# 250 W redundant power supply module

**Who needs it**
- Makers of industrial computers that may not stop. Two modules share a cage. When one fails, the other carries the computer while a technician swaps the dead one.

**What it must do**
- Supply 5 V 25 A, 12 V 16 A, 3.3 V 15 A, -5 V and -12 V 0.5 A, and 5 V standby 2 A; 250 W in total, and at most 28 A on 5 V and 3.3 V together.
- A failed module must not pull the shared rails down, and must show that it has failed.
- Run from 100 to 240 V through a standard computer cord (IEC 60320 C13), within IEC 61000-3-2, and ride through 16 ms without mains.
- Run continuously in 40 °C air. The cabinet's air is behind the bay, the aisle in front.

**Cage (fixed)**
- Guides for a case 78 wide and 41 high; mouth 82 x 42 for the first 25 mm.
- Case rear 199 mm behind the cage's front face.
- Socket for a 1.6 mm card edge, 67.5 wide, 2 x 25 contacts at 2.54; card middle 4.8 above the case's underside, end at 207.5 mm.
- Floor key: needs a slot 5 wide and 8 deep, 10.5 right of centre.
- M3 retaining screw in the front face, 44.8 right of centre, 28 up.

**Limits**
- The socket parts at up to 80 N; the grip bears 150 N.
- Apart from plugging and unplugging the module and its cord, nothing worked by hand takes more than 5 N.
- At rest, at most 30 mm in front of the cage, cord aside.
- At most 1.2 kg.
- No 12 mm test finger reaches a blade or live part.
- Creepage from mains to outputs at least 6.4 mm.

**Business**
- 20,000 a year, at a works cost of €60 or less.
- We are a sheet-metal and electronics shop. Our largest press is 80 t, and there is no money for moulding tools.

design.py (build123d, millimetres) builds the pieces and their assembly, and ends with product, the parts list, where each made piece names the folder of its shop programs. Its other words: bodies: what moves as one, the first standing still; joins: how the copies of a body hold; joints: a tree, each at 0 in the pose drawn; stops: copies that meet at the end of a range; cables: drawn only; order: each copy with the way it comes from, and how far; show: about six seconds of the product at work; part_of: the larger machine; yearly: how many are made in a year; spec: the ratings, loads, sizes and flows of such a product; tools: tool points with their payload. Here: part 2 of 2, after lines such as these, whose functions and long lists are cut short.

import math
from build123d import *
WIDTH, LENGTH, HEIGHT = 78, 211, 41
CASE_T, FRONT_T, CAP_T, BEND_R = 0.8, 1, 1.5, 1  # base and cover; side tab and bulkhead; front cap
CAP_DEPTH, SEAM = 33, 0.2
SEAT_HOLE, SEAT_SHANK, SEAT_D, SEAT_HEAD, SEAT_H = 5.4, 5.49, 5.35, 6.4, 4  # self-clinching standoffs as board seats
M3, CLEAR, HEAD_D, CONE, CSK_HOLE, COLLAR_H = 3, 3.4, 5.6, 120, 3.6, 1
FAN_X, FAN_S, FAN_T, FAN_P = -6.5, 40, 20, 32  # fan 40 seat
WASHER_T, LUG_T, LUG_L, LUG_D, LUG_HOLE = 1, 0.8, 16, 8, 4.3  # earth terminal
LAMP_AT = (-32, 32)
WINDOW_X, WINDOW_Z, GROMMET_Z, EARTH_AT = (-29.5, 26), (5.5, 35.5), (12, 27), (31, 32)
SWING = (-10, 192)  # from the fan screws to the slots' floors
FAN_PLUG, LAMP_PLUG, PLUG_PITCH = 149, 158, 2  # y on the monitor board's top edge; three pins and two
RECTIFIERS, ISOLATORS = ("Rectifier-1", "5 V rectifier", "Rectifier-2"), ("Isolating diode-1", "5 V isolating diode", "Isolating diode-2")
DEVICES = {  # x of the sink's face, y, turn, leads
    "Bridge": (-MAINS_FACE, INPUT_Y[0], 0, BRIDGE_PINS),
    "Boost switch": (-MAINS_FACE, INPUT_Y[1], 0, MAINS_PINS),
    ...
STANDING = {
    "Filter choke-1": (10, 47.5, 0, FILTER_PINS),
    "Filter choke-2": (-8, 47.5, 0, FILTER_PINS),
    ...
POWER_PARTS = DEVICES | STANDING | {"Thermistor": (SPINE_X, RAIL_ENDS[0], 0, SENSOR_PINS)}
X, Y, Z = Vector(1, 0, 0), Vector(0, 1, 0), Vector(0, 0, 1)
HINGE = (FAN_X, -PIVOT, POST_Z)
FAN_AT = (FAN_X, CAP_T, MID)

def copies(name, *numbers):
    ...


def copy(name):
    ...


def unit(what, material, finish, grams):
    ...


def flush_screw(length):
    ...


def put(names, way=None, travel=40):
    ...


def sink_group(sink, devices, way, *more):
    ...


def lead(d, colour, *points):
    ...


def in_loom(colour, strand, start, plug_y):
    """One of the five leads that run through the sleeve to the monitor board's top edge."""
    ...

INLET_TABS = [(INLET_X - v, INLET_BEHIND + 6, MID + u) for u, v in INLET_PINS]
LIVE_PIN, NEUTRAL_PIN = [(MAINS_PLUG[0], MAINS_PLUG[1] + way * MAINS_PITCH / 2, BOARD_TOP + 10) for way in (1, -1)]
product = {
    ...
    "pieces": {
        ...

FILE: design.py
        "Standby transformer": unit("flyback transformer EE16, 5 V 2 A and 15 V, reinforced insulation, core wrapped in three layers of tape, 0.7 W", "ferrite and copper", "yellow plastic", 8),
        "Saturable reactor": unit("saturable reactor choke 15 A, 12 x 6, 0.6 W", "amorphous core and copper", "copper", 4),

        "Low rail choke": unit("toroid choke 10 uH 15 A, 20 x 10, 1 W", "powder core and copper", "copper", 16),
        "Output choke": unit("coupled toroid choke, turns 8:18:18 tapped at 8, 27 x 15, 3 W", "powder core and copper", "copper", 48),
        "Earth lug": unit("crimp ring terminal M4, 0.5-1.5 mm2", "copper, tinned", "tin", 0.5),
        "Lock washer": unit("serrated lock washer M4, DIN 6798 A", "spring steel", "zinc steel", 0.2),
        "Sleeve": unit("heat-shrink sleeve 6.4, 600 V", "polyolefin", "black plastic", 0.1),
        "Loom sleeve": unit("insulating sleeve 3.4 x 0.5, 4 kV, 180 C, flame-retardant", "silicone", "black rubber", 0.9),
        "Grommet": unit("clip-on grommet strip for 1 mm sheet", "PA6 V0", "black plastic", 0.1),
        "Standoff": {**unit("self-clinching standoff M3 x 4, flush hexagon head, for a 5.4 hole, through thread", "steel", "zinc steel", 0.3),
                     "threads": [{"male": False, "d": M3, "pitch": 0.5, "from": [0, 0, SEAT_H], "to": [0, 0, 0]}]},
        "Rivet": {"bought": "RIVET 2x6", "finish": "nickel"},
        "Lock nut": {"bought": "ISO10511 M3"},
        "Fan screw": {"bought": "ISO7045 M3x30", "finish": "nickel"},
        "Device screw": {"bought": "ISO7045 M3x10"},
        "Foot screw": {"bought": "ISO7045 M3x8"},
        "Board screw": {"bought": "ISO7045 M3x5"},
        "Thermistor screw": {"bought": "ISO7045 M3x5"},
        "Earth screw": {"bought": "ISO7045 M4x5"},
        "Bulkhead screw": flush_screw(4),
        "Cap screw": flush_screw(4),
        "Cover screw": flush_screw(4),
        "Sink screw": flush_screw(6),
    },
    "bodies": {"case": ["Base-1"], "handle": ["Handle-1"], "rotor": ["Fan rotor-1"]},
    "joins": [
        *[[standoff, "Base-1", "press"] for standoff in copies("Standoff", 1, 2, 3)],
        ["Side tab-1", "Front cap-1", "weld"],  # spot weld, before plating
        ["Inlet-1", "Front cap-1", "snap"],
        *[[sleeve, "Inlet-1", "press"] for sleeve in copies("Sleeve", 1, 2)],  # shrunk on by heat
        ["Grommet-1", "Bulkhead-1", "clamp"],
        ["Lamp-1", "Front cap-1", "glue"],
        ["Lower liner-1", "Base-1", "glue"],
        ["Upper liner-1", "Cover-1", "glue"],
        ["Gap pad-1", "Input sink-1", "glue"],
        ["Loom sleeve-1", "Input sink-1", "glue"],  # a dab of silicone
        *[[copy(name), "Main board-1", "solder"] for name in POWER_PARTS],
        *[[copy(name), "Main board-1", "glue"] for name in ("Boost choke", "Bulk capacitor", "Low rail choke")],  # too heavy for two leads
        *[["Control header-1", board, "solder"] for board in ("Control board-1", "Main board-1")],
        *[[header, board, "solder"] for header in copies("Monitor header", 1, 2) for board in ("Monitor board-1", "Main board-1")],
    ],
    "joints": [
        {"name": "handle", "type": "hinge", "on": "case", "moves": "handle", "at": HINGE, "axis": [-1, 0, 0], "range": SWING},
        {"name": "fan", "type": "hinge", "on": "case", "moves": "rotor", "at": FAN_AT, "axis": [0, 1, 0]},
    ],
    "stops": [{"joint": "handle", "at": at, "between": ["Handle-1", stop]} for at, stop in zip(SWING, ("Fan screw-1", "Post-1"))],
    "cables": [
        # The leads' plug housings are left out
        lead(2.2, "brown", (INLET_TABS[0], Y), ((27.5, 25, 13.5), Y), ((23, 32.5, 21), Y), ((22, 42, 32), Y), (Vector(LIVE_PIN) + 9 * Z, -Z), (LIVE_PIN, -Z)),
        lead(2.2, "blue", (INLET_TABS[1], Y), ((27.5, 25, 27.5), Y), ((22, 32.5, 29), Y), ((26, 42, 36), X), (Vector(NEUTRAL_PIN) + 9 * Z, -Z), (NEUTRAL_PIN, -Z)),
        # The earth lead is the longest: its lug is screwed on with the cap held aside, and it is the last to part
        lead(2.2, "#8fb31d", (INLET_TABS[2], Y), ((17.5, 27.5, 26), Z), ((26, 20, 36), X), ((35.5, 20, 27), -Z), ((35.5, 19, 10), -Z), ((25, 19, 4.5), -X),
             ((18.5, 23.5, 7), Y), ((25, 29, 5.5), X), ((EARTH_AT[0], CAP_DEPTH - FRONT_T - WASHER_T - 1.65, EARTH_AT[1] - LUG_L), Z)),
        *[in_loom(colour, i, [((-25.5, CAP_T + FAN_T - 3, 27 - 1.3 * i), -X), ((-28.5, CAP_T + FAN_T, 27 - 1.3 * i), Y)], FAN_PLUG - i * PLUG_PITCH)
          for i, colour in enumerate(("red", "black", "yellow"), -1)],  # 12 V, ground, locked rotor: pin 1 is the rearmost
        *[in_loom(colour, 2.5 + way, [((LAMP_AT[0] + 2.5 * way, y, LAMP_AT[1]), Y) for y in (5.5, FAN_T - 2)], LAMP_PLUG + way * PLUG_PITCH)
          for colour, way in (("green", -0.5), ("black", 0.5))],
    ],
    "order": [
        put(["Base-1"]),
        put(copies("Standoff", 1, 2, 3), -Z, 10),
        put(["Lower liner-1"], Z, 45),
        {"group": "power train", "steps": [
            put(["Main board-1"]),
            put([copy(name) for name in STANDING], Z),
            {"group": "control", "steps": [put(["Control board-1"]), put(["Control header-1"], -X, 12)]}, put(["@control"], Z),
            {"group": "monitor", "steps": [put(["Monitor board-1"]), put(copies("Monitor header", 1, 2), -X, 12)]}, put(["@monitor"], Z),
            sink_group("Input sink", list(DEVICES)[:3], X), put(["@Input sink"], Z),
            sink_group("Switch sink", ["Main switch"], -X), put(["@Switch sink"], Z),
            sink_group("Rectifier sink", RECTIFIERS, -X, put(["Thermistor-1"], -Y, 10), put(["Thermistor screw-1"], -Y, 10)), put(["@Rectifier sink"], Z),
            sink_group("Wall sink", ISOLATORS, X), put(["@Wall sink"], Z),
            put(copies("Foot screw", *range(1, 9)), -Z, 15)]},  # before soldering
        put(["@power train"], Z, 45),
        put(copies("Sink screw", 5, 6), -X, 15),
        put(copies("Board screw", 1, 2, 3), Z),
        put(["Bulkhead-1"], -Y, 25),
        put(["Grommet-1"], -X, 5),
        put(copies("Bulkhead screw", 1, 2), -X, 15),
        put(copies("Bulkhead screw", 3, 4), X, 15),
        {"group": "front", "steps": [
            put(["Front cap-1"]),
            put(["Side tab-1"], -X, 12),
            {"group": "wired inlet", "steps": [put(["Inlet-1"]), put(copies("Sleeve", 1, 2), Y, 12)]},  # its leads are soldered and sleeved on the bench
            put(["@wired inlet"], -Y, 30),
            put(["Lamp-1"], Y),
            put(["Fan frame-1", "Fan rotor-1"], Y),
            put(copies("Post", 1, 2) + copies("Fan screw", 1, 2), -Y, 30),
            put(copies("Lock nut", 1, 2, 3, 4), Y, 15),
            put(["Handle-1"], -Y, 15),
            put(["Rivet-1"], -X, 10), put(["Rivet-2"], -X, 10)]},
        put(["Lock washer-1"], -Y, 20), put(["Earth lug-1"], -Y, 20), put(["Earth screw-1"], -Y, 20),
        put(["@front"], -Y),
        put(copies("Cap screw", 1, 2), Z, 15),
        put(copies("Cap screw", 3, 4), -Z, 15),
        {"put": ["Loom sleeve-1"], "path": [[0, 0, 4], [0, 6, 0], [0, 0, 15]]},  # then the three plugs go in from above
        put(["Gap pad-1"], Z, 10),
        {"group": "lid", "steps": [put(["Cover-1"]), put(["Upper liner-1"], -Z)]},
        put(["@lid"], Z),
        put(copies("Cover screw", 1, 2), -X, 15),
        put(copies("Cover screw", 3, 4), X, 15),
        put(copies("Sink screw", 1, 2, 3, 4), Z, 15),
    ],
    "show": [
        {"light": True, "seconds": 0.6},
        {"move": {"fan": 1800}, "seconds": 3, "steady": True},
    ],

    "spec": {
        "volts": 230, "watts": 250, "grams": 1000, "size": [None, None, HEIGHT],  # it takes 100 to 240 V
        "mates": [["Inlet-1", "C14"], ["Front cap-1", "fan 40 seat"], ["Fan frame-1", "fan 40"]],
        "swap": {"pull": [0, -1, 0], "grip": "Handle-1", "tools": True},  # the screw through the side tab belongs to the cage
        "air": {"in": [0, 1, 0], "watts": 66, "rise": 20},
        "loads": [{"on": "Handle-1", "newtons": 150, "way": [0, -1, 0], "at": HINGE}],  # the hand pulls the raised bow, in line with the rivets
    },
}
